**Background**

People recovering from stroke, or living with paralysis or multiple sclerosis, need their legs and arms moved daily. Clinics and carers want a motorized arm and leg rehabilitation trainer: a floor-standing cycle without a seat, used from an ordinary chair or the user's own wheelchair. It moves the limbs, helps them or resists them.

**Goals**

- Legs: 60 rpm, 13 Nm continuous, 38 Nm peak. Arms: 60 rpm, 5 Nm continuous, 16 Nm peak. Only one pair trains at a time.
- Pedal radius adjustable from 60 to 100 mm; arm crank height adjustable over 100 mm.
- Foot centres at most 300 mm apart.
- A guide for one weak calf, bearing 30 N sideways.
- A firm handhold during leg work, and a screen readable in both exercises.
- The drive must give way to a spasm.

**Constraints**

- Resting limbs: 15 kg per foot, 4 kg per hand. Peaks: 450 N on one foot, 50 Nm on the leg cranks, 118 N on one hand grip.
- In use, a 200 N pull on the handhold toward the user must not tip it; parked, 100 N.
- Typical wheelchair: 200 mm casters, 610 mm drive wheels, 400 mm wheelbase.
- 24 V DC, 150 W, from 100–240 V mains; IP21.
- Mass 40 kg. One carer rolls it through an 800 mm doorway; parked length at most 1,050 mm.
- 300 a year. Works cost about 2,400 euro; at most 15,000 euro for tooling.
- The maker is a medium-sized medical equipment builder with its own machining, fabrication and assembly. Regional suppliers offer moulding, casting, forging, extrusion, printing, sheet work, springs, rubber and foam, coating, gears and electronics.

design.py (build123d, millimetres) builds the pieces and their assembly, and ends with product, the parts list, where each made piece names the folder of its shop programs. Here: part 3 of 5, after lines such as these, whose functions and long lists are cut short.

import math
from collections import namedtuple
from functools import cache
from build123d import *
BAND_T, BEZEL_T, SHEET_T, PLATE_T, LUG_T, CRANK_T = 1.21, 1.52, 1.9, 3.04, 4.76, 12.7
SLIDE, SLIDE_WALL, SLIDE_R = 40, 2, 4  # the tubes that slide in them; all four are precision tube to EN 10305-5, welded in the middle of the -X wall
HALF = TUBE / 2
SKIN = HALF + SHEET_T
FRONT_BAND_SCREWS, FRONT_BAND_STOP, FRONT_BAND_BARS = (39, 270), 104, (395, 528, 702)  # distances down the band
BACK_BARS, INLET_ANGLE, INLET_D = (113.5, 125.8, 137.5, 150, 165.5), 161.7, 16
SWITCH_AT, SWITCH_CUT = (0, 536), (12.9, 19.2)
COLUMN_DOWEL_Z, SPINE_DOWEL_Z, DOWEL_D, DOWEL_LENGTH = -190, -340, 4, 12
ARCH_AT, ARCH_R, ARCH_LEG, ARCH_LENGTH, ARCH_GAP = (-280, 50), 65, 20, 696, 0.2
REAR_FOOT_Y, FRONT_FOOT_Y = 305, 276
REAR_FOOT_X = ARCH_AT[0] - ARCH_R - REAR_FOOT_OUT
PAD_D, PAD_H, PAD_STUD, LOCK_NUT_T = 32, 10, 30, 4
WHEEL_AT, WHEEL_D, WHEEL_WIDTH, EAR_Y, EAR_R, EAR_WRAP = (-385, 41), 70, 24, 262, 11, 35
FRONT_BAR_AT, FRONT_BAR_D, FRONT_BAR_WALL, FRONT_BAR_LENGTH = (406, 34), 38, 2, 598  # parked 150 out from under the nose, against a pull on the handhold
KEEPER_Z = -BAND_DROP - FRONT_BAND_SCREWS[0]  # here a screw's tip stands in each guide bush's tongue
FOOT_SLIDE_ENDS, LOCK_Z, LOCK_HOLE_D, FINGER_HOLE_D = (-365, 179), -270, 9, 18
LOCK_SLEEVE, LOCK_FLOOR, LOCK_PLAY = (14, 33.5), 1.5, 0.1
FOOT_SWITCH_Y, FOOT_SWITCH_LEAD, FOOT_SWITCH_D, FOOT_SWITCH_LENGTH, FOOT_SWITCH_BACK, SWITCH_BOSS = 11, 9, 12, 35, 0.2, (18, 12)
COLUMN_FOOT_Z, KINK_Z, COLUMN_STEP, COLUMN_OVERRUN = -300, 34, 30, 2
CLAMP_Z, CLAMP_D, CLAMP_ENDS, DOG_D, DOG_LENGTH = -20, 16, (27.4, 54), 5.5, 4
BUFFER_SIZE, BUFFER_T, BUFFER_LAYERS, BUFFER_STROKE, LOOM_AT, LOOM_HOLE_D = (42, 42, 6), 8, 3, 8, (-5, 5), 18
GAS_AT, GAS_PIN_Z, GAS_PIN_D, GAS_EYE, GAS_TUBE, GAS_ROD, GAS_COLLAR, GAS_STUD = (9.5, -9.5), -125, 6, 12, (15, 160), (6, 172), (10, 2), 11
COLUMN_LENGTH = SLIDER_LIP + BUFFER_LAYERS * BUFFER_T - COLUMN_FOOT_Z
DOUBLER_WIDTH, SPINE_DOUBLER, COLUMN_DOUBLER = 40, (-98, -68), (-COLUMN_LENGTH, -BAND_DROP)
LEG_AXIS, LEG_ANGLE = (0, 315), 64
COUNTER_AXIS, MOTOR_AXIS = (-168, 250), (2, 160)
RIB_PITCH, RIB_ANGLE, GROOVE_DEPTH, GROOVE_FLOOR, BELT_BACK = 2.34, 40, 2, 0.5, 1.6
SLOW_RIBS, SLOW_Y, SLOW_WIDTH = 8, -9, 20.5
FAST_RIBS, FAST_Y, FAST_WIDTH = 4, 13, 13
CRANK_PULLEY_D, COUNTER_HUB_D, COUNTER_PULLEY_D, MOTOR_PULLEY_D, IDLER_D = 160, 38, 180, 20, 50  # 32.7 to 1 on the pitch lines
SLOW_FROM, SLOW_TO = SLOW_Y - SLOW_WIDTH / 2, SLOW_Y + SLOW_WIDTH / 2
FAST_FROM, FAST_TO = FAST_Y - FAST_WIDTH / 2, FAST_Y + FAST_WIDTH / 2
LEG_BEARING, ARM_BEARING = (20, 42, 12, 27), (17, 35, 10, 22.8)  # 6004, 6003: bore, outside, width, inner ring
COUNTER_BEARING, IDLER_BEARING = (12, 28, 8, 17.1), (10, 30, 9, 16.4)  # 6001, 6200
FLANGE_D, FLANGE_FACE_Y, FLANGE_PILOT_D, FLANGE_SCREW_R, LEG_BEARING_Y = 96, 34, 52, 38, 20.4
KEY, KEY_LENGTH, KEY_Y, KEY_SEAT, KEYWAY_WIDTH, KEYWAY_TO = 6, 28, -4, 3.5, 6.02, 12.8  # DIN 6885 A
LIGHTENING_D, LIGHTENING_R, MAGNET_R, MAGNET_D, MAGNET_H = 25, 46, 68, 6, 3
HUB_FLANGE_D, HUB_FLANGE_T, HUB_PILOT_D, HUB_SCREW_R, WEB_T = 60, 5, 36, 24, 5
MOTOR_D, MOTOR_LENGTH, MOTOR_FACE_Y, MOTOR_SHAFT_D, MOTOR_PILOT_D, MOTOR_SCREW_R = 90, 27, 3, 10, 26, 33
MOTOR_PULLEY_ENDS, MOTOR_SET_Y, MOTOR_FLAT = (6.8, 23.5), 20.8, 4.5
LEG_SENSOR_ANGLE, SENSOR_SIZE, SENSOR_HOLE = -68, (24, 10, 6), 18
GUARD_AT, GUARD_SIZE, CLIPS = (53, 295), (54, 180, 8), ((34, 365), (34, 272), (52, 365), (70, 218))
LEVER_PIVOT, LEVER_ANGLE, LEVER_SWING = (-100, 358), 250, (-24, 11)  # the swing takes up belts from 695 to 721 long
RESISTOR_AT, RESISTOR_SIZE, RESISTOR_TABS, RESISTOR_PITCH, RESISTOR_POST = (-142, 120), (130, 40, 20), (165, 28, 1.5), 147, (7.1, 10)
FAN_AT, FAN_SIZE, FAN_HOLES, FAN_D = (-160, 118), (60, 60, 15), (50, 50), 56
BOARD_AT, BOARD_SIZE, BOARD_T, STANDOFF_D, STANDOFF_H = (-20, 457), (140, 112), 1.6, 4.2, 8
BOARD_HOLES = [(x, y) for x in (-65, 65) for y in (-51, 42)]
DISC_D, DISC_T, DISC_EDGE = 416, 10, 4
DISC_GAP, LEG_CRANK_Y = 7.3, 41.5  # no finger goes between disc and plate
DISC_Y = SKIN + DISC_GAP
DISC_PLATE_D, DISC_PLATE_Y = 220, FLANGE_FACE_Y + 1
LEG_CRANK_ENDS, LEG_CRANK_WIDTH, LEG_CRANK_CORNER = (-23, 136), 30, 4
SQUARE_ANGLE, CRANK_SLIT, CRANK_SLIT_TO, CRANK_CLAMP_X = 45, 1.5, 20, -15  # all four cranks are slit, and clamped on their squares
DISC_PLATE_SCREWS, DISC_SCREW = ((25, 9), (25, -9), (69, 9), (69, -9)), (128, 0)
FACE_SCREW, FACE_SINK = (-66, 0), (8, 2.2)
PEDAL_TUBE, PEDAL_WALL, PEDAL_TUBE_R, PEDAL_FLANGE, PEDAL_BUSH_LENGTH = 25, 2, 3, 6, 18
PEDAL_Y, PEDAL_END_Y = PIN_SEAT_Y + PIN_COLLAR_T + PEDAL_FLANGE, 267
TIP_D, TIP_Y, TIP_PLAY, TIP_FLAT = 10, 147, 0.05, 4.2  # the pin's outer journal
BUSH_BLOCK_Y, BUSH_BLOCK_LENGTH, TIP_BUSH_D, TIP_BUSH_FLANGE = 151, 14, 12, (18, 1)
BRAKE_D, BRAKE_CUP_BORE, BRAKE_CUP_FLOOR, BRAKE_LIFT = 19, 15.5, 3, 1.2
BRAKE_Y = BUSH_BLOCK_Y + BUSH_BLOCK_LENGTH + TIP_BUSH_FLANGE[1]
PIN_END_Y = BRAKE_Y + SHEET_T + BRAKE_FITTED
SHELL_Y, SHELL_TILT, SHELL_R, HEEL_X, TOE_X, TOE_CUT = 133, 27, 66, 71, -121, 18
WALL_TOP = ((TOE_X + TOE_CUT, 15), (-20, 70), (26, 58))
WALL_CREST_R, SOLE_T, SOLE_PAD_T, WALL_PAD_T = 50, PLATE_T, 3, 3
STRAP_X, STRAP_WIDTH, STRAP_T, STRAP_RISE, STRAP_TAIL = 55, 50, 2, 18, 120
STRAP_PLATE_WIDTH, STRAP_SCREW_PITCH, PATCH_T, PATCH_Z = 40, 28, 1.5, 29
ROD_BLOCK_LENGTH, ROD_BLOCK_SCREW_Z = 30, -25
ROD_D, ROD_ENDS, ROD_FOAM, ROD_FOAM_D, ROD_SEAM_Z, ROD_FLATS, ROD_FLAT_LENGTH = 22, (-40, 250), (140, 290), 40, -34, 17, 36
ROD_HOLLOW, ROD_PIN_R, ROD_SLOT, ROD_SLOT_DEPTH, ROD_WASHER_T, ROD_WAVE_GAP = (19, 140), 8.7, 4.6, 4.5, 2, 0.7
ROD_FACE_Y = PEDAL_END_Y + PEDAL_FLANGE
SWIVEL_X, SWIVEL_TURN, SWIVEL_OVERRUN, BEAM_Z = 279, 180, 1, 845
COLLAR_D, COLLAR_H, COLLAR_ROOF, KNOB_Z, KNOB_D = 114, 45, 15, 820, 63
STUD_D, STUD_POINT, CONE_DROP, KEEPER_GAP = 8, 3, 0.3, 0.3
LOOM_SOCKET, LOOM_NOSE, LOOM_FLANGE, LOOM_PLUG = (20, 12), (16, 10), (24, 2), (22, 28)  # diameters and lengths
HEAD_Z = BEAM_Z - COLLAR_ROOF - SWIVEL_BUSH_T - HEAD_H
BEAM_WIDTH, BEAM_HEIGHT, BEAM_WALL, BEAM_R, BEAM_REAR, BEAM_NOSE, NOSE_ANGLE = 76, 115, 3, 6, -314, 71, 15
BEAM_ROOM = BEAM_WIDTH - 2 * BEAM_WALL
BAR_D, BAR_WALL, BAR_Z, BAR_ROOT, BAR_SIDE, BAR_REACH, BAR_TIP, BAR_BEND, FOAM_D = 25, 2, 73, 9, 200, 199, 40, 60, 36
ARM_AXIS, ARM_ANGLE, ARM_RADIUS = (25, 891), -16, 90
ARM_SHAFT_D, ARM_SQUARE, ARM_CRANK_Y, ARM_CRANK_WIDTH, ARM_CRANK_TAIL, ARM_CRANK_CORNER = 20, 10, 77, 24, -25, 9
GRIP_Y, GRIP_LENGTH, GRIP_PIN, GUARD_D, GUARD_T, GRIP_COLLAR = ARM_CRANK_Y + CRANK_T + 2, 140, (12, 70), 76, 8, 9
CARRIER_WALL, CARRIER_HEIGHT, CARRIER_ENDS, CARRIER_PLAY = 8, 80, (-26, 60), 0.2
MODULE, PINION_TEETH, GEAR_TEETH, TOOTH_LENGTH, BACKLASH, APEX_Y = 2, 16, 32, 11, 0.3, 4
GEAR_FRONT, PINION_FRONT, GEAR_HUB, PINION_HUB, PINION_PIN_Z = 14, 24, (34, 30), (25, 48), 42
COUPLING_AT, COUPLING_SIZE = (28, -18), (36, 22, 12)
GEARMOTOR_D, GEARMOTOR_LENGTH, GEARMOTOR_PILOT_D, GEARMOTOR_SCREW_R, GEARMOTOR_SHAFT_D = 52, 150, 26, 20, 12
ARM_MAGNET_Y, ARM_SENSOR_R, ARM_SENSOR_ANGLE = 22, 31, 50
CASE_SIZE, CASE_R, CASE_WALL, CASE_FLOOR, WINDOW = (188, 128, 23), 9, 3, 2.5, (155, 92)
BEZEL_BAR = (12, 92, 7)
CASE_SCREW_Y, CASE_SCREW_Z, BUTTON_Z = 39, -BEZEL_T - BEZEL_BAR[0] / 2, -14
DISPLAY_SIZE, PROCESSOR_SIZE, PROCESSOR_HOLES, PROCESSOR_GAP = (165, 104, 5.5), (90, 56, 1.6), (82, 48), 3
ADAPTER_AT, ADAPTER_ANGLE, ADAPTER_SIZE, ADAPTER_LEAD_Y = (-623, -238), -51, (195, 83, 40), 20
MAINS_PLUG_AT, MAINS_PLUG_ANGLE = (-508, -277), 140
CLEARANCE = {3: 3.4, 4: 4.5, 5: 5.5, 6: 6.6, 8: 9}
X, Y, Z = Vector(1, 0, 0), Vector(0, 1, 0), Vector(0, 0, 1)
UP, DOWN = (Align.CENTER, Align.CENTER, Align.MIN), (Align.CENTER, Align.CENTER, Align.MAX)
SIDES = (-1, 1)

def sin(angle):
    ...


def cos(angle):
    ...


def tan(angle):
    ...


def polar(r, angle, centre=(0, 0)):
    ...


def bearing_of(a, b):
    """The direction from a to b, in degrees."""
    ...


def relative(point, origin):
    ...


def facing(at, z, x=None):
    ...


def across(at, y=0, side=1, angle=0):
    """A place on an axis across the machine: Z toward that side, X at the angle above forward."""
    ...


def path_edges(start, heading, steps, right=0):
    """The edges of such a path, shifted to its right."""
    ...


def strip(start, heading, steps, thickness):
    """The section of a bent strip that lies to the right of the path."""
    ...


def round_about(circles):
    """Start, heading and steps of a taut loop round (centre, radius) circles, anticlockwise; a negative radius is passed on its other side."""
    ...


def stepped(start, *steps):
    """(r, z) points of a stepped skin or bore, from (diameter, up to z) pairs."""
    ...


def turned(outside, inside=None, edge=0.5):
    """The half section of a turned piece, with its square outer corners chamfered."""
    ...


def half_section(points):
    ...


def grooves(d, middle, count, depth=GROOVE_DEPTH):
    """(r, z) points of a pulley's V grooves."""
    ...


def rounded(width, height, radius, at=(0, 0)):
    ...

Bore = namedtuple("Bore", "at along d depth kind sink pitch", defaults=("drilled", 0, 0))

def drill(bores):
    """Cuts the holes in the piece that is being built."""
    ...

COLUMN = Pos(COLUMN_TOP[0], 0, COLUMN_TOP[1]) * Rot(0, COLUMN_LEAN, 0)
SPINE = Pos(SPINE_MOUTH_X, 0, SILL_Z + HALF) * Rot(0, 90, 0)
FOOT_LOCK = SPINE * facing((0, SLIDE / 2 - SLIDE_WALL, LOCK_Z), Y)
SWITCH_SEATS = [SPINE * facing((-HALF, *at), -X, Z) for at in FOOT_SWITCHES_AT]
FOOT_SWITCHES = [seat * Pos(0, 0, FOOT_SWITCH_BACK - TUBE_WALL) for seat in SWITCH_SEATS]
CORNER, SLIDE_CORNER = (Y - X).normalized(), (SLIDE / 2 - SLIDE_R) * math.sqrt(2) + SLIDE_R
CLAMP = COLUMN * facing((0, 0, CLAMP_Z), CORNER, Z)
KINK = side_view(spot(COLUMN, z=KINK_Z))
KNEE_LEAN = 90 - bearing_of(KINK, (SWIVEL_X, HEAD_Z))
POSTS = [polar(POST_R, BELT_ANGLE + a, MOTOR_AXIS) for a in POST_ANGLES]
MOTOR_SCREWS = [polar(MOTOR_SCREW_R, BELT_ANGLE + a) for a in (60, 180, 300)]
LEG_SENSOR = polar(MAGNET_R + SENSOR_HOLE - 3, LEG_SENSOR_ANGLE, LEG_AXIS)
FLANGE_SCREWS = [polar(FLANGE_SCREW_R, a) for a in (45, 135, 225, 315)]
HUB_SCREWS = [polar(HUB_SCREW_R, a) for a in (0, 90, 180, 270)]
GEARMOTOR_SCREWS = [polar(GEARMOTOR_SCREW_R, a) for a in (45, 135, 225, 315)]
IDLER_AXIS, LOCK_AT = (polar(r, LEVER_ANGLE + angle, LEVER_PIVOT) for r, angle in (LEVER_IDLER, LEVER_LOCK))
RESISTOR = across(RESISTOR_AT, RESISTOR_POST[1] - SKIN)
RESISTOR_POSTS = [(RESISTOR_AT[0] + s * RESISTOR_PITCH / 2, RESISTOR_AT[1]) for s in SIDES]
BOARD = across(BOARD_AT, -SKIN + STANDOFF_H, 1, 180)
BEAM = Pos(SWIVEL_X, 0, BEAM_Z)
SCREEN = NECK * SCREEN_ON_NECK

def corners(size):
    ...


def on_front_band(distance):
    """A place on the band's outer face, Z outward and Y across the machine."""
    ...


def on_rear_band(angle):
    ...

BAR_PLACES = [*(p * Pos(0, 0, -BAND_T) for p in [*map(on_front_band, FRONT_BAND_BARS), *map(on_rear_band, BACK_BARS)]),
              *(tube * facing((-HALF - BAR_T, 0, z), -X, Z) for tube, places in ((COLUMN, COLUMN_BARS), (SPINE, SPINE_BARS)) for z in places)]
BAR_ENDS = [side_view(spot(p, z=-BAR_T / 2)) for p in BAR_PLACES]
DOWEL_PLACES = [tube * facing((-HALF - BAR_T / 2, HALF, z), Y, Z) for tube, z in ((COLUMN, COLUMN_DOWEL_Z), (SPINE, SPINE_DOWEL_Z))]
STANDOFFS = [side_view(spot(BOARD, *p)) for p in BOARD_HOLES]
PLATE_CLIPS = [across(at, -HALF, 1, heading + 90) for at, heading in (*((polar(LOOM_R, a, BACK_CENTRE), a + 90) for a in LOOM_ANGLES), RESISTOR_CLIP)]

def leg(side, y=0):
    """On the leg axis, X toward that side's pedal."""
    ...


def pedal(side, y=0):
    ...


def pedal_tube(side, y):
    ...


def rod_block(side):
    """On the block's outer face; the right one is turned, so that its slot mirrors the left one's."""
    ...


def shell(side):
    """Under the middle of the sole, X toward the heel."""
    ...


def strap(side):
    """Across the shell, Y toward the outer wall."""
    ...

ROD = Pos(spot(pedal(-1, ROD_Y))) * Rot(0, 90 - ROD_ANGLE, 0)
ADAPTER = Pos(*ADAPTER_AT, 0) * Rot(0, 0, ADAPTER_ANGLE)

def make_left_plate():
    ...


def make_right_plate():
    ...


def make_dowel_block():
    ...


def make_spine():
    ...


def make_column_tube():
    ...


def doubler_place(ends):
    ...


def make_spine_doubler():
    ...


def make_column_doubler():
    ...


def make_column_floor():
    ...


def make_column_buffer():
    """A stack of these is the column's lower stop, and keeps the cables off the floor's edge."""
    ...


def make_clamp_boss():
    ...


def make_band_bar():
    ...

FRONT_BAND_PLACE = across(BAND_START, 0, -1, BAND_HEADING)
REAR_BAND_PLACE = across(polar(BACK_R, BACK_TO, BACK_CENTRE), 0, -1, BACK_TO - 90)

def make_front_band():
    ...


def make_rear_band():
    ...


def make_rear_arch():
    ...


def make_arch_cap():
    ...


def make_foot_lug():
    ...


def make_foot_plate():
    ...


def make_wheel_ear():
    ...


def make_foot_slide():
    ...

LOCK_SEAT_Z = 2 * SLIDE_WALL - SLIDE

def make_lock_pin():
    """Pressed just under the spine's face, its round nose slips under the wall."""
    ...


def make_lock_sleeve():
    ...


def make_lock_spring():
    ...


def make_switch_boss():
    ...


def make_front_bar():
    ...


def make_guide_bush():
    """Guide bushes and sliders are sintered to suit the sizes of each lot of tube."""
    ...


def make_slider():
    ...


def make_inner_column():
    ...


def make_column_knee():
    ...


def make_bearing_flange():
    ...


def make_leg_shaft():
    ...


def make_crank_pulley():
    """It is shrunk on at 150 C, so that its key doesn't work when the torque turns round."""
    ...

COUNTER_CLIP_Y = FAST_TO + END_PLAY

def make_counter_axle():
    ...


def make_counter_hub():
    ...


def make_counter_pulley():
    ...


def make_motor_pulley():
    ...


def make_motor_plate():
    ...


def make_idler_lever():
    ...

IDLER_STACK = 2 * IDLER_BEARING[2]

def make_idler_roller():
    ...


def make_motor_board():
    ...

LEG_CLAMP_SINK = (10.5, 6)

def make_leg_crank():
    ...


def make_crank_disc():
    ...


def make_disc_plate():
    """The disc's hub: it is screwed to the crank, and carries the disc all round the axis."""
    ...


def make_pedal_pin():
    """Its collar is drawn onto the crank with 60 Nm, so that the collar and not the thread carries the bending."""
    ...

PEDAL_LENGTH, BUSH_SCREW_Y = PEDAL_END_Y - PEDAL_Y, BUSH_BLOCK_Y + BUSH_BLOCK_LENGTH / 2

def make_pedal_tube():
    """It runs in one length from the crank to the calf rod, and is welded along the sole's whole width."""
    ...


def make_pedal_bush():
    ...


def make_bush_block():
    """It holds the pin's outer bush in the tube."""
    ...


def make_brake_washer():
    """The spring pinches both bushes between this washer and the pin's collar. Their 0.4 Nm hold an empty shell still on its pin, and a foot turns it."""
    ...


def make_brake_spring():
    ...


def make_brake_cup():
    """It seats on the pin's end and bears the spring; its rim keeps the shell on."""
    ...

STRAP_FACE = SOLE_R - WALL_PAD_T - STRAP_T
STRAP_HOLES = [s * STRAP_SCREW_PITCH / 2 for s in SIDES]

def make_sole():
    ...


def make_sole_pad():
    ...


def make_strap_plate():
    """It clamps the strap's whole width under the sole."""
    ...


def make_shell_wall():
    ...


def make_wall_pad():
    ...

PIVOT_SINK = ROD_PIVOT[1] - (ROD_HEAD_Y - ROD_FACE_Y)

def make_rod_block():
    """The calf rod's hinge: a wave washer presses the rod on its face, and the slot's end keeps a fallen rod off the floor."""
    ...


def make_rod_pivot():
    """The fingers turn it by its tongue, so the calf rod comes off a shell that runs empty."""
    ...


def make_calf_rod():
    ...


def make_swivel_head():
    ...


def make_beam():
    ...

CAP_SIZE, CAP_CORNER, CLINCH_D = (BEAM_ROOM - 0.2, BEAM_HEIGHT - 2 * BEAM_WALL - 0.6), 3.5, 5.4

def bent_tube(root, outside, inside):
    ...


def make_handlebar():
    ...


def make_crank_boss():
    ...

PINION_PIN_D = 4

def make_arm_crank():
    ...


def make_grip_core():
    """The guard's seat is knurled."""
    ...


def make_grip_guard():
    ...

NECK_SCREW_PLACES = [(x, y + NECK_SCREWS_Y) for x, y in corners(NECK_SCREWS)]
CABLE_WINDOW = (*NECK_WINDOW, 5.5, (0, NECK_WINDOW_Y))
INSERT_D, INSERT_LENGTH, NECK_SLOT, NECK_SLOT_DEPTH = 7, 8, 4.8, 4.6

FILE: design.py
BUTTON_D, BUTTON_PITCH = 10, 1
CASE_FLOOR_BORES = [Bore((*p, CASE_FLOOR - CASE_SIZE[2]), -Z, 3.9, CASE_FLOOR) for p in NECK_SCREW_PLACES]
CASE_WALL_BORES = [*(Bore((s * CASE_SIZE[0] / 2, k * CASE_SCREW_Y, CASE_SCREW_Z), -s * X, CLEARANCE[3], CASE_WALL, sink=6.8) for s in SIDES for k in SIDES),
                   Bore((0, CASE_SIZE[1] / 2, BUTTON_Z), -Y, BUTTON_D + 0.2, CASE_WALL)]
CASE_EDGE, CASE_RIM = 3, 1.5
CASE_ROOM = (CASE_SIZE[0] - 2 * CASE_WALL, CASE_SIZE[1] - 2 * CASE_WALL, CASE_R - CASE_WALL)


def make_screen_case():
    with BuildPart() as piece:
        extrude(rounded(*CASE_SIZE[:2], CASE_R), -CASE_SIZE[2])
        fillet(piece.edges().group_by(Axis.Z)[0], CASE_EDGE)
        fillet(piece.edges().group_by(Axis.Z)[-1], CASE_RIM)
        extrude(rounded(*CASE_ROOM), CASE_FLOOR - CASE_SIZE[2], mode=Mode.SUBTRACT)
        extrude(rounded(*CABLE_WINDOW), -CASE_SIZE[2], mode=Mode.SUBTRACT)
        drill([*CASE_FLOOR_BORES, *CASE_WALL_BORES])
    return piece.part


BEZEL_SIZE, WINDOW_R = (CASE_ROOM[0] - 0.4, CASE_ROOM[1] - 0.4), 1.5


def bezel_flat():
    with BuildSketch() as bezel:
        RectangleRounded(*BEZEL_SIZE, CASE_R - CASE_WALL)
        RectangleRounded(*WINDOW, WINDOW_R, mode=Mode.SUBTRACT)
    return bezel.sketch


def make_bezel():
    with BuildPart() as piece:
        extrude(bezel_flat(), BEZEL_T)
    return piece.part


BEZEL_BAR_BORES = [Bore((0, s * CASE_SCREW_Y, 0), -Z, 3, BEZEL_BAR[2], "tapped") for s in SIDES]


def make_bezel_bar():
    with BuildPart() as piece:
        Box(*BEZEL_BAR, align=DOWN)
        drill(BEZEL_BAR_BORES)
    return piece.part


# ================================================================ Standard parts
def round_part(outside, inside=None, edge=0):
    with BuildPart() as piece:
        revolve(half_section(turned(outside, inside, edge)), Axis.Z)
    return piece.part


def with_socket(body, key, top, depth):
    with BuildPart() as piece:
        add(body)
        with BuildSketch(Plane.XY.offset(top)):
            RegularPolygon(key / 2, 6, major_radius=False)
        extrude(amount=-depth, mode=Mode.SUBTRACT)
    return piece.part


def shank(d, length, to=0):
    tip = min(0.6, 0.12 * d)
    return [(d / 2 - tip, -length), (d / 2, tip - length), (d / 2, to)]


@cache
def make_button_screw(d, length):
    head, high, key = {3: (5.7, 1.65, 2), 4: (7.6, 2.2, 2.5), 5: (9.5, 2.75, 3), 6: (10.5, 3.3, 4), 8: (14, 4.4, 5), 10: (17.5, 5.5, 6)}[d]
    dome = [(head / 2 * r, high * z) for r, z in ((1, 0), (1, 0.15), (0.9, 0.4), (0.7, 0.75), (0.46, 1))]
    return with_socket(round_part(shank(d, length) + dome), key, high, 0.6 * high)


def make_flanged_screw(d, length):
    """ISO 7380-2, M6."""
    return with_socket(round_part(shank(d, length) + [(6.8, 0), (6.8, 1.2), (5, 1.2), (4, 2.5), (2.5, 3.3)]), 4, 3.3, 2)


@cache
def make_cap_screw(d, length):
    head, key = {4: (7, 3), 5: (8.5, 4), 6: (10, 5), 8: (13, 6)}[d]
    return with_socket(round_part(shank(d, length) + [(head / 2, 0), (head / 2, 0.9 * d), (head / 2 - 0.1 * d, d)]), key, d, 0.55 * d)


@cache
def make_sunk_screw(d, length):
    return with_socket(round_part(shank(d, length, -0.62 * d) + [(1.12 * d, 0)]), 2 * d / 3, 0, 0.44 * d)


@cache
def make_set_screw(d, length):
    return with_socket(round_part(shank(d, length)), d / 2, 0, 0.39 * length)


@cache
def make_pan_screw(d, length, head, high, point=0):
    start = [(0.1 * d, -length), (d / 2, point - length), (d / 2, 0)] if point else shank(d, length)
    with BuildPart() as piece:
        add(round_part(start + [(head / 2, 0), (head / 2, 0.55 * high), (0.32 * head, high)]))
        with Locations((0, 0, high)):
            for turn in (0, 90):
                Box(0.5 * head, 0.12 * head, 0.55 * high, rotation=(0, 0, turn), align=DOWN, mode=Mode.SUBTRACT)
    return piece.part


@cache
def make_shoulder_screw(d, length, thread, thread_length):
    """ISO 7379, with its shoulder on z = 0."""
    head, high = 1.5 * d + 1, 0.7 * d
    return with_socket(round_part(shank(thread, thread_length) + stepped(0, (d - 0.03, length), (head, length + high))), d / 2, length + high, high / 2)


@cache
def make_nut(d, flats, high, collar=0):
    with BuildPart() as piece:
        with BuildSketch():
            RegularPolygon(flats / 2, 6, major_radius=False)
        extrude(amount=high)
        revolve(half_section(turned([(flats / 2, 0), (0.6 * flats, 0.07 * flats), (0.6 * flats, high - 0.07 * flats), (flats / 2, high)])), Axis.Z, mode=Mode.INTERSECT)
        if collar:
            Cylinder(0.45 * flats, high + collar, align=UP)
        Hole(d / 2)
    return piece.part


@cache
def make_ring(bore, outside, width, edge=0):
    return round_part(stepped(0, (outside, width)), stepped(0, (bore, width)), edge)


@cache
def make_pin(d, length, edge):
    return round_part(stepped(0, (d, length)), edge=edge)

def make_spring_pin(d, length):
    with BuildPart() as piece:
        add(make_ring(0.6 * d, d, length, 0.3))
        Box(d, 0.1 * d, length, align=(Align.MIN, Align.CENTER, Align.MIN), mode=Mode.SUBTRACT)
    return piece.part


@cache
def make_e_clip(groove, outside, thickness):
    with BuildPart() as piece:
        add(make_ring(groove, outside, thickness))
        with BuildSketch():
            Polygon((0, -0.42 * groove), (outside, -0.42 * groove), (outside, 0.42 * groove), (0, 0.42 * groove), align=None)
        extrude(amount=thickness, mode=Mode.SUBTRACT)
    return piece.part


def make_inner_ring(bearing):
    bore, _, width, ring = bearing
    return make_ring(bore, ring, width, 0.4)


@cache
def make_outer_ring(bearing):
    """With its balls and its seals, which lie back from the faces."""
    _, outside, width, ring = bearing
    return round_part(stepped(0, (outside, width)), stepped(0, (0.85 * outside, 0.3), (ring + 0.1, width - 0.3), (0.85 * outside, width)), 0.4)


def make_insert():
    return round_part(stepped(-INSERT_LENGTH, (INSERT_D, 0)), stepped(-INSERT_LENGTH, (6, 0)))


def make_clinch_nut():
    return round_part(stepped(-0.9, (CLINCH_D, 0), (7.9, 2)), stepped(-0.9, (4, 2)))


def make_cable_clip():
    """The cables run along Y."""
    with BuildPart() as piece:
        Box(16, 16, 1.2, align=UP)
        with BuildSketch(Plane.XZ):
            with Locations((0, 8.9)):
                RectangleRounded(10, 17.6, 2.6)
                RectangleRounded(7.6, 15.4, 1.4, mode=Mode.SUBTRACT)
                Rectangle(10, 1, align=(Align.MIN, Align.CENTER), mode=Mode.SUBTRACT)
        extrude(amount=4, both=True)
    return piece.part


def make_key(length):
    with BuildPart() as piece:
        with BuildSketch():
            SlotOverall(length, KEY)
        extrude(amount=KEY)
    return piece.part


@cache
def make_tube_plug(head, bore):
    ribs = [p for z in (-10, -7, -4) for p in ((bore / 2 - 0.6, z), (bore / 2 + 0.25, z + 1.5), (bore / 2 - 0.6, z + 2))]
    return round_part([*ribs, (bore / 2 - 0.6, 0), (head / 2, 0), (head / 2, 2.5), (head / 2 - 1.5, 4)])


def make_levelling_foot():
    return round_part([(PAD_D / 2, 0), (PAD_D / 2, PAD_H / 2), (8, PAD_H), *stepped(PAD_H, (8, PAD_H + PAD_STUD))])


def make_wheel():
    with BuildPart() as piece:
        Cylinder(WHEEL_D / 2, WHEEL_WIDTH, align=UP)
        fillet(piece.edges().filter_by(GeomType.CIRCLE), 8)
        Hole(5.1)
    return piece.part


SWIVEL_STUD, CLAMP_STUD = 30, 32


def make_swivel_knob():
    """Its stud's tip is on z = 0."""
    with BuildPart() as piece:
        revolve(half_section(turned([(STUD_D / 2 - STUD_POINT, 0), *stepped(STUD_POINT, (STUD_D, SWIVEL_STUD), (20, 40), (KNOB_D, 53))], edge=0)), Axis.Z)
        fillet(piece.edges().filter_by(GeomType.CIRCLE).filter_by(lambda e: abs(e.radius - KNOB_D / 2) < 0.01), 3)
        with Locations((0, 0, 53)):
            Cone(KNOB_D / 2 - 12, KNOB_D / 2 - 8, 2, align=DOWN, mode=Mode.SUBTRACT)
    return piece.part


def make_column_knob():
    """The shoulder behind its dog is on z = 0."""
    with BuildPart() as piece:
        revolve(half_section(turned(stepped(0, (8, CLAMP_STUD), (18, 39), (40, 62)), edge=0.4)), Axis.Z)
        revolve(half_section(turned([(DOG_D / 2 - 1, -DOG_LENGTH), *stepped(1 - DOG_LENGTH, (DOG_D, 0))], edge=0)), Axis.Z)
        with PolarLocations(23, 7):
            Cylinder(6, 62, align=UP, mode=Mode.SUBTRACT)
    return piece.part


def make_foot_switch():
    """Its face is on z = 0."""
    return round_part(stepped(0, (FOOT_SWITCH_D, FOOT_SWITCH_LENGTH - 5), (FOOT_SWITCH_D - 2, FOOT_SWITCH_LENGTH)), edge=0.4)


def make_tip_bush():
    return round_part(stepped(0, (TIP_BUSH_D, BUSH_BLOCK_LENGTH), (TIP_BUSH_FLANGE[0], BUSH_BLOCK_LENGTH + TIP_BUSH_FLANGE[1])), stepped(0, (TIP_D + 0.05, BUSH_BLOCK_LENGTH + TIP_BUSH_FLANGE[1])))


def make_gas_spring_tube():
    """Its eye is on the origin, along Y."""
    with BuildPart() as piece:
        revolve(half_section(turned(stepped(-GAS_EYE - GAS_TUBE[1], (GAS_TUBE[0], -GAS_EYE)), edge=1)), Axis.Z)
        with BuildSketch(Plane.XZ):
            with Locations((0, -GAS_EYE / 2)):
                SlotCenterToCenter(GAS_EYE, GAS_EYE, rotation=90)
            Circle(GAS_PIN_D / 2 + 0.05, mode=Mode.SUBTRACT)
        extrude(amount=3, both=True)
        drill([Bore((0, 0, -GAS_EYE - GAS_TUBE[1]), Z, GAS_ROD[0] + 0.05, GAS_TUBE[1] - 8)])
    return piece.part


def make_gas_spring_rod():
    """Its collar stands on z = 0."""
    return round_part(shank(5, GAS_STUD) + stepped(0, GAS_COLLAR, GAS_ROD))


def ribbed_belt(circles, ribs):
    """Lies about z = 0, with the first circle's centre as its origin."""
    start, heading, steps = round_about([(relative(centre, circles[0][0]), r) for centre, r in circles])
    half = ribs * RIB_PITCH / 2
    profile = [(BELT_BACK, -half), (BELT_BACK, half), (0, half), *grooves(0, 0, ribs, GROOVE_DEPTH - 0.5)[::-1], (0, -half)]
    with BuildPart() as piece:
        section = facing((*start, 0), Z, (*polar(1, heading - 90), 0)) * half_section(profile)
        sweep(section, Wire(path_edges(start, heading, steps)))
    return piece.part


def make_slow_belt():
    return ribbed_belt([(LEG_AXIS, CRANK_PULLEY_D / 2), (IDLER_AXIS, -IDLER_D / 2 - BELT_BACK), (COUNTER_AXIS, COUNTER_HUB_D / 2)], SLOW_RIBS)


def make_fast_belt():
    return ribbed_belt([(COUNTER_AXIS, COUNTER_PULLEY_D / 2), (MOTOR_AXIS, MOTOR_PULLEY_D / 2)], FAST_RIBS)


LEG_MOTOR_BORES = [Bore((x, -y, 0), -Z, 5, 6, "tapped") for x, y in MOTOR_SCREWS]


def make_leg_motor():
    with BuildPart() as piece:
        revolve(half_section(turned(stepped(-MOTOR_LENGTH, (MOTOR_D, 0), (MOTOR_PILOT_D, 2)), edge=0.8)), Axis.Z)
        drill([*LEG_MOTOR_BORES, Bore((0, 0, 2), -Z, MOTOR_SHAFT_D + 0.05, MOTOR_LENGTH - 1)])
    return piece.part


def make_leg_motor_shaft():
    with BuildPart() as piece:
        revolve(half_section(turned(stepped(3 - MOTOR_LENGTH, (MOTOR_SHAFT_D, MOTOR_PULLEY_ENDS[1] - MOTOR_FACE_Y)))), Axis.Z)
        with Locations((MOTOR_FLAT, 0, 6)):
            Box(2, MOTOR_SHAFT_D, MOTOR_LENGTH, align=(Align.MIN, Align.CENTER, Align.MIN), mode=Mode.SUBTRACT)
    return piece.part


GEARMOTOR_BORES = [Bore((*p, 0), Z, 5, 10, "tapped") for p in GEARMOTOR_SCREWS]
PINION_FACE = 25


def make_gearmotor():
    with BuildPart() as piece:
        revolve(half_section(turned(stepped(-3, (GEARMOTOR_PILOT_D, 0), (GEARMOTOR_D, 50), (GEARMOTOR_D - 2, GEARMOTOR_LENGTH - 20), (40, GEARMOTOR_LENGTH)))), Axis.Z)
        drill([*GEARMOTOR_BORES, Bore((0, 0, -3), Z, GEARMOTOR_SHAFT_D + 0.05, 28)])
    return piece.part


def cross_hole(d, z):
    return Bore((-GEAR_HUB[0], 0, z), X, d, 2 * GEAR_HUB[0])


def make_gearmotor_shaft():
    """Its origin is the bevel pair's apex."""
    with BuildPart() as piece:
        revolve(half_section(turned(stepped(PINION_FACE, (GEARMOTOR_SHAFT_D, CARRIER_ENDS[1] + 25)))), Axis.Z)
        drill([cross_hole(PINION_PIN_D, PINION_PIN_Z)])
    return piece.part


def bevel_gear(teeth, mate, front, hub, bore, phase):
    """Straight bevel teeth that point to the origin, with the involute of the back cone."""
    cone, r = math.degrees(math.atan2(teeth, mate)), MODULE * teeth / 2
    reach, back = r / sin(cone), r / cos(cone)
    toe, base = 1 - TOOTH_LENGTH / reach, back * cos(20)

    def involute(radius):
        angle = math.acos(min(base / radius, 1))
        return math.tan(angle) - angle

    def on_back_cone(out, side=0):
        return Vector(r + out * cos(cone), side, reach * cos(cone) - out * sin(cone))

    half = (math.pi * MODULE - BACKLASH) / 4 / back + involute(back)
    flank = [((back + h) * math.cos(half - involute(back + h)) - back, (back + h) * math.sin(half - involute(back + h))) for h in (MODULE * k for k in (-1.5, -0.8, -0.4, 0, 0.35, 0.7, 1))]
    heel = [on_back_cone(out, side) for out, side in flank] + [on_back_cone(out, -side) for out, side in flank[::-1]]
    root, rim = on_back_cone(-1.25 * MODULE), on_back_cone(-2.4 * MODULE)
    tooth = Solid.make_loft([Wire.make_polygon([p * f for p in heel]) for f in (1, toe)], ruled=True)
    blank = [(root.X * toe - (front - root.Z * toe) * tan(90 - cone), front), (root.X * toe, root.Z * toe), (root.X, root.Z), (rim.X, rim.Z), (hub[0] / 2, rim.Z), (hub[0] / 2, hub[1])]
    seat = [(bore / 2 + 0.6, front), *stepped(front + 0.6, (bore, hub[1] - 0.6)), (bore / 2 + 0.6, hub[1])]
    with BuildPart() as piece:
        revolve(half_section(turned(blank, seat, 0)), Axis.Z)
        add([tooth.rotate(Axis.Z, (k + phase) * 360 / teeth) for k in range(teeth)])
    return piece.part


def make_bevel_pinion():
    with BuildPart() as piece:
        add(bevel_gear(PINION_TEETH, GEAR_TEETH, PINION_FRONT, PINION_HUB, GEARMOTOR_SHAFT_D + 0.02, 0))
        drill([cross_hole(PINION_PIN_D, PINION_PIN_Z)])
    return piece.part


def make_bevel_gear():
    with BuildPart() as piece:
        add(bevel_gear(GEAR_TEETH, PINION_TEETH, GEAR_FRONT, GEAR_HUB, ARM_SHAFT_D + 0.03, 0.5 - ARM_ANGLE * GEAR_TEETH / 360))
        Box(KEYWAY_TO, KEYWAY_WIDTH, GEAR_HUB[1], align=(Align.MIN, Align.CENTER, Align.MIN), mode=Mode.SUBTRACT)
    return piece.part


SENSOR_BORES = [Bore((0, 0, 0), Z, 3, SENSOR_SIZE[2], "tapped")]


def make_index_sensor():
    with BuildPart() as piece:
        with Locations((SENSOR_HOLE - SENSOR_SIZE[0] / 2, 0, 0)):
            Box(*SENSOR_SIZE, align=UP)
        drill(SENSOR_BORES)
    return piece.part


def make_brake_resistor():
    with BuildPart() as piece:
        Box(*RESISTOR_SIZE, align=UP)
        chamfer(piece.edges().filter_by(Axis.X), 1.5)
        Box(*RESISTOR_TABS, align=UP)
        drill([Bore((s * RESISTOR_PITCH / 2, 0, 0), Z, CLEARANCE[4], RESISTOR_TABS[2]) for s in SIDES])
    return piece.part


def make_fan():
    with BuildPart() as piece:
        extrude(rounded(*FAN_SIZE[:2], 4), FAN_SIZE[2])
        Hole(FAN_D / 2)
        Cylinder(12, FAN_SIZE[2] - 1, align=UP)
        for turn in (0, 90):
            Box(FAN_D + 1, 3, 2, rotation=(0, 0, turn), align=UP)
        drill([Bore((*p, 0), Z, 3.7, FAN_SIZE[2]) for p in corners(FAN_HOLES)])
    return piece.part


def make_rocker_switch():
    with BuildPart() as piece:
        Box(21, 15, 2, align=UP)
        Box(19, 12.7, 11, align=DOWN)
        with Locations((3.5, 0, 0), (-3.5, 0, 0)):
            Box(0.8, 4.8, 17.1, align=DOWN)
        with BuildSketch(Plane.XZ):
            Polygon((-8.3, 2), (8.3, 2), (8.3, 5.1), (0, 3.1), (-8.3, 2.8), align=None)
            Polygon((-9.5, -6), (9.5, -6), (10.1, -SHEET_T), (-10.1, -SHEET_T), align=None)
        extrude(amount=5, both=True)
    return piece.part


PLUG_D, PLUG_DEPTH = 12, 8


def make_inlet():
    return round_part(stepped(-16, (INLET_D, 0), (INLET_D + 4, 2)), stepped(-16, (0.002, 2 - PLUG_DEPTH), (PLUG_D, 2)))


def make_supply_plug():
    return round_part([*stepped(-PLUG_DEPTH + 1, (PLUG_D, 0), (15, 16)), (4, 26)])


def make_loom_socket():
    """Its flange bears on z = 0."""
    return round_part(stepped(-LOOM_FLANGE[1] - LOOM_NOSE[1], (LOOM_NOSE[0], -LOOM_FLANGE[1]), (LOOM_FLANGE[0], 0), LOOM_SOCKET), edge=0.4)


def make_loom_plug():
    """Its mouth is on z = 0."""
    with BuildPart() as piece:
        add(round_part(stepped(-LOOM_PLUG[1], (LOOM_PLUG[0] - 4, -LOOM_PLUG[1] / 2), (LOOM_PLUG[0], 0)), edge=0.8))
        drill([Bore((0, 0, 0), -Z, LOOM_NOSE[0], LOOM_NOSE[1] + 1)])
    return piece.part


def make_drive_coupling():
    with BuildPart() as piece:
        Box(*COUPLING_SIZE, align=DOWN)
        with Locations((0, 0, -COUPLING_SIZE[2])):
            Box(12, 5, 3, align=DOWN)
    return piece.part


def make_stop_button():
    return round_part([*stepped(-14, (BUTTON_D, 0), (13, 0.8)), (4.5, 0.8), (4, 1.2)])


LABEL_SIZE = (56, 36, 0.2)


def make_warning_label():
    with BuildPart() as piece:
        extrude(rounded(*LABEL_SIZE[:2], 3), LABEL_SIZE[2])
    return piece.part


DISPLAY_BORES = [Bore((*p, -DISPLAY_SIZE[2] - PROCESSOR_GAP), Z, 2.5, 4.5, "tapped") for p in corners(PROCESSOR_HOLES)]


def make_display():
    with BuildPart() as piece:
        Box(*DISPLAY_SIZE, align=DOWN)
        with Locations(*corners(PROCESSOR_HOLES)):
            Cylinder(2.5, DISPLAY_SIZE[2] + PROCESSOR_GAP, align=DOWN)
        drill(DISPLAY_BORES)
    return piece.part


def make_processor_board():
    with BuildPart() as piece:
        Box(*PROCESSOR_SIZE, align=DOWN)
        with Locations(*corners(PROCESSOR_HOLES)):
            Hole(1.4)
        for at, size in (((-10, 4), (16, 16, 3)), ((14, 4), (10, 14, 2.8)), ((0, -24), (16, 6, 6)), ((0, 25), (8, 5, 5))):
            with Locations(at):
                Box(*size, align=DOWN)
    return piece.part


def make_adapter():
    with BuildPart() as piece:
        Box(*ADAPTER_SIZE, align=UP)
        fillet(piece.edges(), 4)
        with Locations(*[facing((s * ADAPTER_SIZE[0] / 2, y, ADAPTER_SIZE[2] / 2), s * X) for s, y in ((-1, ADAPTER_LEAD_Y), (1, 0))]):
            Cone(7, 4, 18, align=UP)
    return piece.part


def make_mains_plug():
    with BuildPart() as piece:
        Box(36, 35, 14, align=UP)
        chamfer(piece.edges().filter_by(Axis.X), 4)
        with Locations(*[facing((18, s * 9.5, 7), X) for s in SIDES]):
            Cylinder(2, 19, align=UP)
    return piece.part


FOAM_GRIP = 0.8


def make_bar_foam():
    return bent_tube(BEAM_WIDTH / 2 + 0.5, FOAM_D, BAR_D - FOAM_GRIP)


def make_grip_foam():
    return make_ring(BAR_D - FOAM_GRIP, FOAM_D, GRIP_LENGTH - GRIP_COLLAR - GUARD_T, 1.5)


def make_rod_foam():
    r, length = ROD_FOAM_D / 2, ROD_FOAM[1] - ROD_FOAM[0]
    with BuildPart() as piece:
        with BuildSketch(Plane.XZ):
            with BuildLine():
                Spline((r, 0), (r - 2, 0.15 * length), (r, length / 2), (r - 2, 0.85 * length), (r, length))
                Polyline((r, length), (0, length), (0, length - 10), ((ROD_D - FOAM_GRIP) / 2, length - 10), ((ROD_D - FOAM_GRIP) / 2, 0), (r, 0))
            make_face()
        revolve(axis=Axis.Z)
    return piece.part


def make_strap():
    """Clamped under the sole, it comes up along the inner wall and slopes over the outer one; its free end hangs beside the hook patch."""
    crest, foot, bend, flare = (SHELL_R - 3, WALL_TOP[-1][1] - 3), (-STRAP_FACE + 3, STRAP_RISE), 3, 12
    rise = bearing_of(foot, crest) + math.degrees(math.asin((5.5 - bend) / math.dist(foot, crest)))
    steps = [STRAP_PLATE_WIDTH / 2 + STRAP_FACE - 1, (1 + STRAP_T, -90), STRAP_RISE - 1, (bend + STRAP_T, rise - 90),
             math.sqrt(math.dist(foot, crest) ** 2 - (5.5 - bend) ** 2), (5.5 + STRAP_T, flare - 90 - rise), STRAP_TAIL]
    with BuildPart() as piece:
        extrude(Plane.YZ * strip((STRAP_PLATE_WIDTH / 2, -STRAP_T), 180, steps, STRAP_T), STRAP_WIDTH / 2, both=True)
        drill([Bore((x, 0, 0), -Z, CLEARANCE[4], STRAP_T) for x in STRAP_HOLES])
    return piece.part


def make_strap_patch():
    """As wide as the strap and as high; it follows the wall into the heel."""
    start, r = STRAP_X - STRAP_WIDTH / 2, SHELL_R + PATCH_T
    steps = [HEEL_X - start, (r, -math.degrees((start + STRAP_WIDTH - HEEL_X) / r))]
    with BuildPart() as piece:
        extrude(strip((start, r), 0, steps, PATCH_T), STRAP_WIDTH / 2, both=True)
    return piece.part


if __name__ == "__main__":
    FLIP = Rot(180, 0, 0)
    BAND_SCREW_PLACES = [*map(on_front_band, (FRONT_BAND_SCREWS[0], *FRONT_BAND_BARS)), *map(on_rear_band, BACK_BARS)]
    COUNTER, MOTOR, IDLER = across(COUNTER_AXIS), across(MOTOR_AXIS), across(IDLER_AXIS, LUG_T - HALF)
    MOTOR_PLATE_Y = MOTOR_FACE_Y + PLATE_T
    INLET = on_rear_band(INLET_ANGLE)
    DISPLAY = SCREEN * Pos(0, 0, -BEZEL_T)
    PROCESSOR = DISPLAY * Pos(0, 0, -DISPLAY_SIZE[2] - PROCESSOR_GAP)
    ARM_SENSOR = across(polar(ARM_SENSOR_R, ARM_SENSOR_ANGLE, ARM_AXIS), BEAM_ROOM / 2 - CARRIER_WALL, -1, ARM_SENSOR_ANGLE + 180)
    MAINS_PLUG = Pos(*MAINS_PLUG_AT, 0) * Rot(0, 0, MAINS_PLUG_ANGLE)
    GAS_SPRING, LOCK_SPRING_SEAT = COLUMN * Pos(*GAS_AT, 0), FOOT_LOCK * Pos(0, 0, LOCK_SEAT_Z + LOCK_FLOOR)
    FAN, LOOM, COUPLING = across(FAN_AT, HALF - FAN_SIZE[2]), BEAM * Pos(0, 0, -COLLAR_ROOF), Pos(*COUPLING_AT, BEAM_Z + BEAM_HEIGHT - BEAM_WALL)
    band_bar, arch_cap, foot_plate, wheel_ear, guide_bush, slider = make_band_bar(), make_arch_cap(), make_foot_plate(), make_wheel_ear(), make_guide_bush(), make_slider()
    bearing_flange, leg_crank, crank_disc, pedal_pin, tube, pedal_bush = make_bearing_flange(), make_leg_crank(), make_crank_disc(), make_pedal_pin(), make_pedal_tube(), make_pedal_bush()
    sole, sole_pad, shell_wall, wall_pad, instep_strap = make_sole(), make_sole_pad(), make_shell_wall(), make_wall_pad(), make_strap()
    bar, bar_foam, crank_boss, arm_crank, grip_core, grip_guard = make_handlebar(), make_bar_foam(), make_crank_boss(), make_arm_crank(), make_grip_core(), make_grip_guard()
    foot, wheel, swivel_knob, sensor, bezel_bar = make_levelling_foot(), make_wheel(), make_swivel_knob(), make_index_sensor(), make_bezel_bar()
    lock_nut, strap_plate, strap_patch, block, clip, disc_plate = make_nut(8, 13, LOCK_NUT_T), make_strap_plate(), make_strap_patch(), make_rod_block(), make_cable_clip(), make_disc_plate()

    def tube_place(side, y):
        """On the pedal tube's axis; -Y is the wall with the screws, and that follows the rod block's turn."""
        return rod_block(side) * Pos(0, 0, y - ROD_FACE_Y) * Rot(0, 0, 90 * (1 + side))

    assembly = Compound(children=[
        across((0, 0), -HALF, -1) * make_left_plate(),  # Left plate-1
        across((0, 0), SKIN, -1) * make_right_plate(),  # Right plate-1
        SPINE * make_spine(),  # Spine-1
        COLUMN * make_column_tube(),  # Column tube-1
        SPINE * doubler_place(SPINE_DOUBLER) * make_spine_doubler(),  # Spine doubler-1
        COLUMN * doubler_place(COLUMN_DOUBLER) * make_column_doubler(),  # Column doubler-1
        COLUMN * Pos(0, 0, -COLUMN_LENGTH - PLATE_T) * make_column_floor(),  # Column floor-1
        *[COLUMN * Pos(0, 0, k * BUFFER_T - COLUMN_LENGTH) * make_column_buffer() for k in range(BUFFER_LAYERS)],  # Column buffer
        CLAMP * make_clamp_boss(),  # Clamp boss-1
        *[place * band_bar for place in BAR_PLACES],  # Band bar
        *[place * make_dowel_block() for place in DOWEL_PLACES],  # Dowel block
        *[place * Pos(0, 0, SHEET_T - DOWEL_LENGTH) * make_pin(DOWEL_D, DOWEL_LENGTH, 0.4) for place in DOWEL_PLACES],  # Plate dowel
        across(ARCH_AT, 0, -1) * make_rear_arch(),  # Rear arch-1
        *[across(ARCH_AT, s * (ARCH_LENGTH / 2 - 1 - SHEET_T), s, 90 * (1 + s)) * arch_cap for s in SIDES],  # Arch cap
        *[Pos(ARCH_AT[0], s * REAR_FOOT_Y, ARCH_AT[1] - ARCH_LEG + 2) * Rot(0, 0, 90 * (1 - s)) * foot_plate for s in SIDES],  # Foot plate
        *[Pos(REAR_FOOT_X, s * REAR_FOOT_Y, ARCH_AT[1] - ARCH_LEG + 2) * make_foot_lug() for s in SIDES],  # Foot lug
        *[across(WHEEL_AT, y, -1) * wheel_ear for y in (LUG_T - EAR_Y, EAR_Y)],  # Wheel ear
        *[across(WHEEL_AT, s * (EAR_Y + 0.5), s) * wheel for s in SIDES],  # Transport wheel
        *[across(WHEEL_AT, s * EAR_Y, s) * make_shoulder_screw(10, 25, 8, 13) for s in SIDES],  # Wheel axle
        *[across(WHEEL_AT, s * (EAR_Y - LUG_T), -s) * lock_nut for s in SIDES],  # Lock nut
        *[Pos(REAR_FOOT_X, s * REAR_FOOT_Y, ARCH_AT[1] - ARCH_LEG + 2) * FLIP * lock_nut for s in SIDES],  # Lock nut
        *[Pos(FRONT_BAR_AT[0], s * FRONT_FOOT_Y, PAD_H) * lock_nut for s in SIDES],  # Lock nut
        *[Pos(x, s * y, 0) * foot for x, y in ((REAR_FOOT_X, REAR_FOOT_Y), (FRONT_BAR_AT[0], FRONT_FOOT_Y)) for s in SIDES],  # Levelling foot
        FRONT_BAND_PLACE * make_front_band(),  # Front band-1
        REAR_BAND_PLACE * make_rear_band(),  # Rear band-1
        *[place * make_button_screw(5, 8) for place in BAND_SCREW_PLACES],  # Band screw
        on_front_band(FRONT_BAND_SCREWS[1]) * make_button_screw(5, 6),  # Short band screw-1
        *[across(at, SKIN) * make_button_screw(4, 8) for at in BAR_ENDS],  # Edge screw
        # Front foot and column
        SPINE * make_foot_slide(),  # Foot slide-1
        across(FRONT_BAR_AT, angle=-90) * make_front_bar(),  # Front bar-1
        *[Pos(FRONT_BAR_AT[0], s * FRONT_FOOT_Y, PAD_H + LOCK_NUT_T - CLAMP_ENDS[0]) * make_clamp_boss() for s in SIDES],  # Foot boss
        *[across(FRONT_BAR_AT, s * FRONT_BAR_LENGTH / 2, s) * make_tube_plug(FRONT_BAR_D, FRONT_BAR_D - 2 * FRONT_BAR_WALL) for s in SIDES],  # Bar plug
        *[place * guide_bush for place in (SPINE, COLUMN)],  # Guide bush
        *[place * Pos(0, 0, z) * slider for place, z in ((SPINE, FOOT_SLIDE_ENDS[0]), (COLUMN, COLUMN_FOOT_Z))],  # Slider
        *[place * make_button_screw(5, 12) for place in (SPINE * facing((HALF + PLATE_T, 0, KEEPER_Z), X), on_front_band(FRONT_BAND_STOP))],  # Stop screw
        FOOT_LOCK * make_lock_pin(),  # Lock pin-1
        FOOT_LOCK * Pos(0, 0, LOCK_SEAT_Z) * make_lock_sleeve(),  # Lock sleeve-1
        LOCK_SPRING_SEAT * make_lock_spring(),  # Lock spring-1
        *[seat * make_switch_boss() for seat in SWITCH_SEATS],  # Switch boss
        *[place * make_foot_switch() for place in FOOT_SWITCHES],  # Foot switch
        *[seat * Pos(0, 0, SWITCH_BOSS[1]) * make_nut(FOOT_SWITCH_D, 17, 4) for seat in SWITCH_SEATS],  # Switch nut
        COLUMN * make_inner_column(),  # Inner column-1
        Pos(KINK[0], 0, KINK[1]) * Rot(0, KNEE_LEAN, 0) * make_column_knee(),  # Column knee-1
        Pos(SWIVEL_X, 0, HEAD_Z) * make_swivel_head(),  # Swivel head-1
        CLAMP * Pos(0, 0, SLIDE_CORNER) * make_column_knob(),  # Column knob-1
        GAS_SPRING * Pos(0, 0, GAS_PIN_Z) * make_gas_spring_tube(),  # Gas spring tube-1
        GAS_SPRING * Pos(0, 0, -COLUMN_LENGTH) * make_gas_spring_rod(),  # Gas spring rod-1
        GAS_SPRING * Pos(0, 0, -COLUMN_LENGTH - PLATE_T) * FLIP * make_nut(5, 8, 4.7, 1.5),  # Gas spring nut-1
        COLUMN * facing((GAS_AT[0], -SLIDE / 2, GAS_PIN_Z), Y, X) * make_spring_pin(GAS_PIN_D, SLIDE),  # Gas spring pin-1
        # Leg drive
        *[across(LEG_AXIS, 0, s) * bearing_flange for s in SIDES],  # Bearing flange
        *[across(LEG_AXIS, s * HALF, -s) * Pos(*p) * make_button_screw(5, 8) for s in SIDES for p in FLANGE_SCREWS],  # Flange screw, thread lock
        *[leg(s, LEG_BEARING_Y) * make_outer_ring(LEG_BEARING) for s in SIDES],  # Leg bearing outer
        *[leg(s, LEG_BEARING_Y) * make_inner_ring(LEG_BEARING) for s in SIDES],  # Leg bearing inner
        leg(1) * make_leg_shaft(),  # Leg shaft-1
        leg(1) * facing((LEG_BEARING[0] / 2 - KEY_SEAT, 0, KEY_Y), X, Z) * make_key(KEY_LENGTH),  # Pulley key-1
        leg(1) * make_crank_pulley(),  # Crank pulley-1
        leg(1, SLOW_TO - MAGNET_H) * Pos(MAGNET_R, 0, 0) * make_pin(MAGNET_D, MAGNET_H, 0.15),  # Index magnet-1
        COUNTER * make_counter_axle(),  # Counter axle-1
        *[across(COUNTER_AXIS, s * SKIN, s) * make_button_screw(6, 8) for s in SIDES],  # Axle screw

        *[COUNTER * Pos(0, 0, y) * make_inner_ring(COUNTER_BEARING) for y in (SLOW_FROM, FAST_TO - COUNTER_BEARING[2])],  # Counter bearing inner
        *[COUNTER * Pos(0, 0, y) * make_outer_ring(COUNTER_BEARING) for y in (SLOW_FROM, FAST_TO - COUNTER_BEARING[2])],  # Counter bearing outer
        COUNTER * Pos(0, 0, COUNTER_CLIP_Y) * make_e_clip(9, 18.5, 1.1),  # Axle clip-1
        COUNTER * make_counter_hub(),  # Counter hub-1
        COUNTER * make_counter_pulley(),  # Counter pulley-1
        *[COUNTER * Pos(*p, FAST_FROM + WEB_T) * make_button_screw(4, 10) for p in HUB_SCREWS],  # Hub screw
        across(LEG_AXIS, SLOW_Y, -1) * make_slow_belt(),  # Crank belt-1
        across(COUNTER_AXIS, FAST_Y, -1) * make_fast_belt(),  # Motor belt-1
        across(MOTOR_AXIS, MOTOR_PLATE_Y, -1) * make_motor_plate(),  # Motor plate-1
        MOTOR * Pos(0, 0, MOTOR_FACE_Y) * make_leg_motor(),  # Leg motor-1
        MOTOR * Pos(0, 0, MOTOR_FACE_Y) * make_leg_motor_shaft(),  # Leg motor shaft-1
        MOTOR * make_motor_pulley(),  # Motor pulley-1
        MOTOR * facing((MOTOR_FLAT + 5, 0, MOTOR_SET_Y), X) * make_set_screw(3, 5),  # Pulley screw-1
        *[MOTOR * Pos(x, -z, MOTOR_PLATE_Y) * make_button_screw(5, 8) for x, z in MOTOR_SCREWS],  # Motor screw
        *[across(at, -HALF) * make_nut(5, 10, HALF + MOTOR_FACE_Y) for at in POSTS],  # Motor post
        *[across(at, y, s) * make_button_screw(5, 12) for y, s in ((-SKIN, -1), (MOTOR_PLATE_Y, 1)) for at in POSTS],  # Post screw
        across(LEG_SENSOR, MOTOR_PLATE_Y, 1, LEG_SENSOR_ANGLE + 180) * sensor,  # Index sensor-1
        across(LEG_SENSOR, MOTOR_FACE_Y + 0.04, -1) * make_sunk_screw(3, 8),  # Leg sensor screw-1
        *[across(at, MOTOR_PLATE_Y) * clip for at in CLIPS],  # Cable clip
        *[place * clip for place in PLATE_CLIPS],  # Cable clip
        across(LEVER_PIVOT, LUG_T - HALF, -1, LEVER_ANGLE) * make_idler_lever(),  # Idler lever-1
        *[across(at, -SKIN, -1) * make_flanged_screw(6, 8) for at in (LEVER_PIVOT, LOCK_AT)],  # Lever screw
        IDLER * make_ring(10.5, 20, 2),  # Thrust washer-1
        *[IDLER * Pos(0, 0, 2 + k * IDLER_BEARING[2]) * make_inner_ring(IDLER_BEARING) for k in (0, 1)],  # Idler bearing inner
        *[IDLER * Pos(0, 0, 2 + k * IDLER_BEARING[2]) * make_outer_ring(IDLER_BEARING) for k in (0, 1)],  # Idler bearing outer
        IDLER * Pos(0, 0, 2) * make_idler_roller(),  # Idler roller-1
        IDLER * Pos(0, 0, 2 + IDLER_STACK) * make_button_screw(10, 30),  # Idler screw-1
        across(IDLER_AXIS, -HALF, -1) * make_nut(10, 16, 5),  # Idler nut-1
        # Electrics in the housing
        *[across(at, -SKIN) * make_ring(3, STANDOFF_D, STANDOFF_H) for at in STANDOFFS],  # Board standoff
        BOARD * make_motor_board(),  # Motor board-1
        *[BOARD * Pos(*p, BOARD_T) * make_button_screw(3, 6) for p in BOARD_HOLES],  # Board screw
        *[across(at, -SKIN) * make_ring(4, *RESISTOR_POST) for at in RESISTOR_POSTS],  # Resistor standoff
        RESISTOR * make_brake_resistor(),  # Brake resistor-1
        *[RESISTOR * Pos(s * RESISTOR_PITCH / 2, 0, RESISTOR_TABS[2]) * make_button_screw(4, 8) for s in SIDES],  # Resistor screw
        FAN * make_fan(),  # Fan-1
        *[FAN * Pos(*p, FAN_SIZE[2] + SHEET_T) * make_pan_screw(4.8, 9.5, 9.1, 3.98, 3.84) for p in corners(FAN_HOLES)],  # Fan screw
        across(SWITCH_AT, -SKIN, -1, 90) * make_rocker_switch(),  # Rocker switch-1
        INLET * make_inlet(),  # Supply inlet-1
        INLET * Pos(0, 0, -BAND_T - 0.06) * FLIP * make_nut(INLET_D, 20, 3),  # Inlet nut-1
        INLET * Pos(0, 0, 2) * make_supply_plug(),  # Supply plug-1
        ADAPTER * make_adapter(),  # Mains adapter-1
        MAINS_PLUG * make_mains_plug(),  # Mains plug-1
        # Cranks and foot shells, left and right
        *[leg(s, LEG_CRANK_Y) * leg_crank for s in SIDES],  # Leg crank
        *[leg(s, DISC_Y) * crank_disc for s in SIDES],  # Crank disc
        *[leg(s, DISC_PLATE_Y) * disc_plate for s in SIDES],  # Disc plate
        *[leg(s, DISC_PLATE_Y + 0.1) * Pos(*p) * FLIP * make_sunk_screw(4, 16) for s in SIDES for p in DISC_PLATE_SCREWS],  # Disc plate screw, locking patch
        *[leg(s, DISC_Y) * Pos(*DISC_SCREW) * FLIP * make_button_screw(4, 16) for s in SIDES],  # Disc screw, locking patch
        *[leg(s, DISC_Y + DISC_T - FACE_SINK[1]) * Pos(*FACE_SCREW) * make_button_screw(4, 8) for s in SIDES],  # Face screw, locking patch
        *[leg(s, LEG_CRANK_Y + CRANK_T) * make_ring(6.6, 22, 2) for s in SIDES],  # Crank washer
        *[leg(s, LEG_CRANK_Y + CRANK_T + 2) * make_button_screw(6, 16) for s in SIDES],  # Crank screw, thread lock
        *[leg(s, LEG_CRANK_Y) * facing((CRANK_CLAMP_X, LEG_CLAMP_SINK[1] - LEG_CRANK_WIDTH / 2, CRANK_T / 2), -Y) * make_cap_screw(6, 20) for s in SIDES],  # Leg clamp screw
        *[pedal(s) * pedal_pin for s in SIDES],  # Pedal pin
        *[pedal(s, BRAKE_Y) * make_brake_washer() for s in SIDES],  # Brake washer
        *[pedal(s, BRAKE_Y + SHEET_T) * make_brake_spring() for s in SIDES],  # Brake spring
        *[pedal(s, PIN_END_Y) * make_brake_cup() for s in SIDES],  # Brake cup
        *[pedal(s, PIN_END_Y + BRAKE_CUP_FLOOR) * make_cap_screw(5, 16) for s in SIDES],  # Pedal screw, thread lock
        *[tube_place(s, PEDAL_Y) * tube for s in SIDES],  # Pedal tube
        *[pedal_tube(s, PEDAL_Y) * pedal_bush for s in SIDES],  # Pedal bush
        *[tube_place(s, BUSH_BLOCK_Y) * make_bush_block() for s in SIDES],  # Bush block
        *[pedal_tube(s, BUSH_BLOCK_Y) * make_tip_bush() for s in SIDES],  # Tip bush
        *[tube_place(s, BUSH_SCREW_Y) * facing((0, -PEDAL_TUBE / 2, 0), -Y) * make_button_screw(4, 6) for s in SIDES],  # Bush block screw
        *[shell(s) * sole for s in SIDES],  # Sole
        *[shell(s) * shell_wall for s in SIDES],  # Shell wall
        *[shell(s) * Pos(0, 0, SOLE_T + SOLE_PAD_T / 2) * Rot(90 * (1 - s), 0, 0) * Pos(0, 0, -SOLE_PAD_T / 2) * sole_pad for s in SIDES],  # Sole pad
        *[shell(s) * wall_pad for s in SIDES],  # Wall pad
        *[strap(s) * instep_strap for s in SIDES],  # Instep strap
        *[shell(s) * Pos(0, 0, PATCH_Z) * Rot(90 * (1 - s), 0, 0) * strap_patch for s in SIDES],  # Strap patch
        *[strap(s) * Pos(0, 0, -STRAP_T - PLATE_T) * strap_plate for s in SIDES],  # Strap plate
        *[strap(s) * Pos(x, 0, SOLE_T - 0.1) * make_sunk_screw(4, 10) for s in SIDES for x in STRAP_HOLES],  # Strap screw
        *[rod_block(s) * block for s in SIDES],  # Rod block
        *[rod_block(s) * facing((0, s * PEDAL_TUBE / 2, ROD_BLOCK_SCREW_Z - PEDAL_FLANGE), s * Y) * make_button_screw(4, 10) for s in SIDES],  # Rod block screw
        *[rod_block(s) * Pos(0, 0, -PIVOT_SINK) * make_rod_pivot() for s in SIDES],  # Rod pivot
        rod_block(-1) * Pos(0, 0, ROD_FLATS) * make_ring(10.5, 20, ROD_WASHER_T),  # Rod washer-1
        rod_block(-1) * Pos(0, 0, ROD_FLATS + ROD_WASHER_T) * make_ring(10.5, 20, 0.5),  # Wave washer-1
        ROD * make_calf_rod(),  # Calf rod-1
        ROD * Pos(0, 0, ROD_FOAM[0]) * make_rod_foam(),  # Rod foam-1
        ROD * facing((0, ROD_FLATS / 2 + ROD_SLOT_DEPTH - 0.5, ROD_PIN_R), -Y) * make_pin(DOWEL_D, DOWEL_LENGTH, 0.4),  # Rod pin-1
        # Arm unit
        BEAM * make_beam(),  # Beam-1
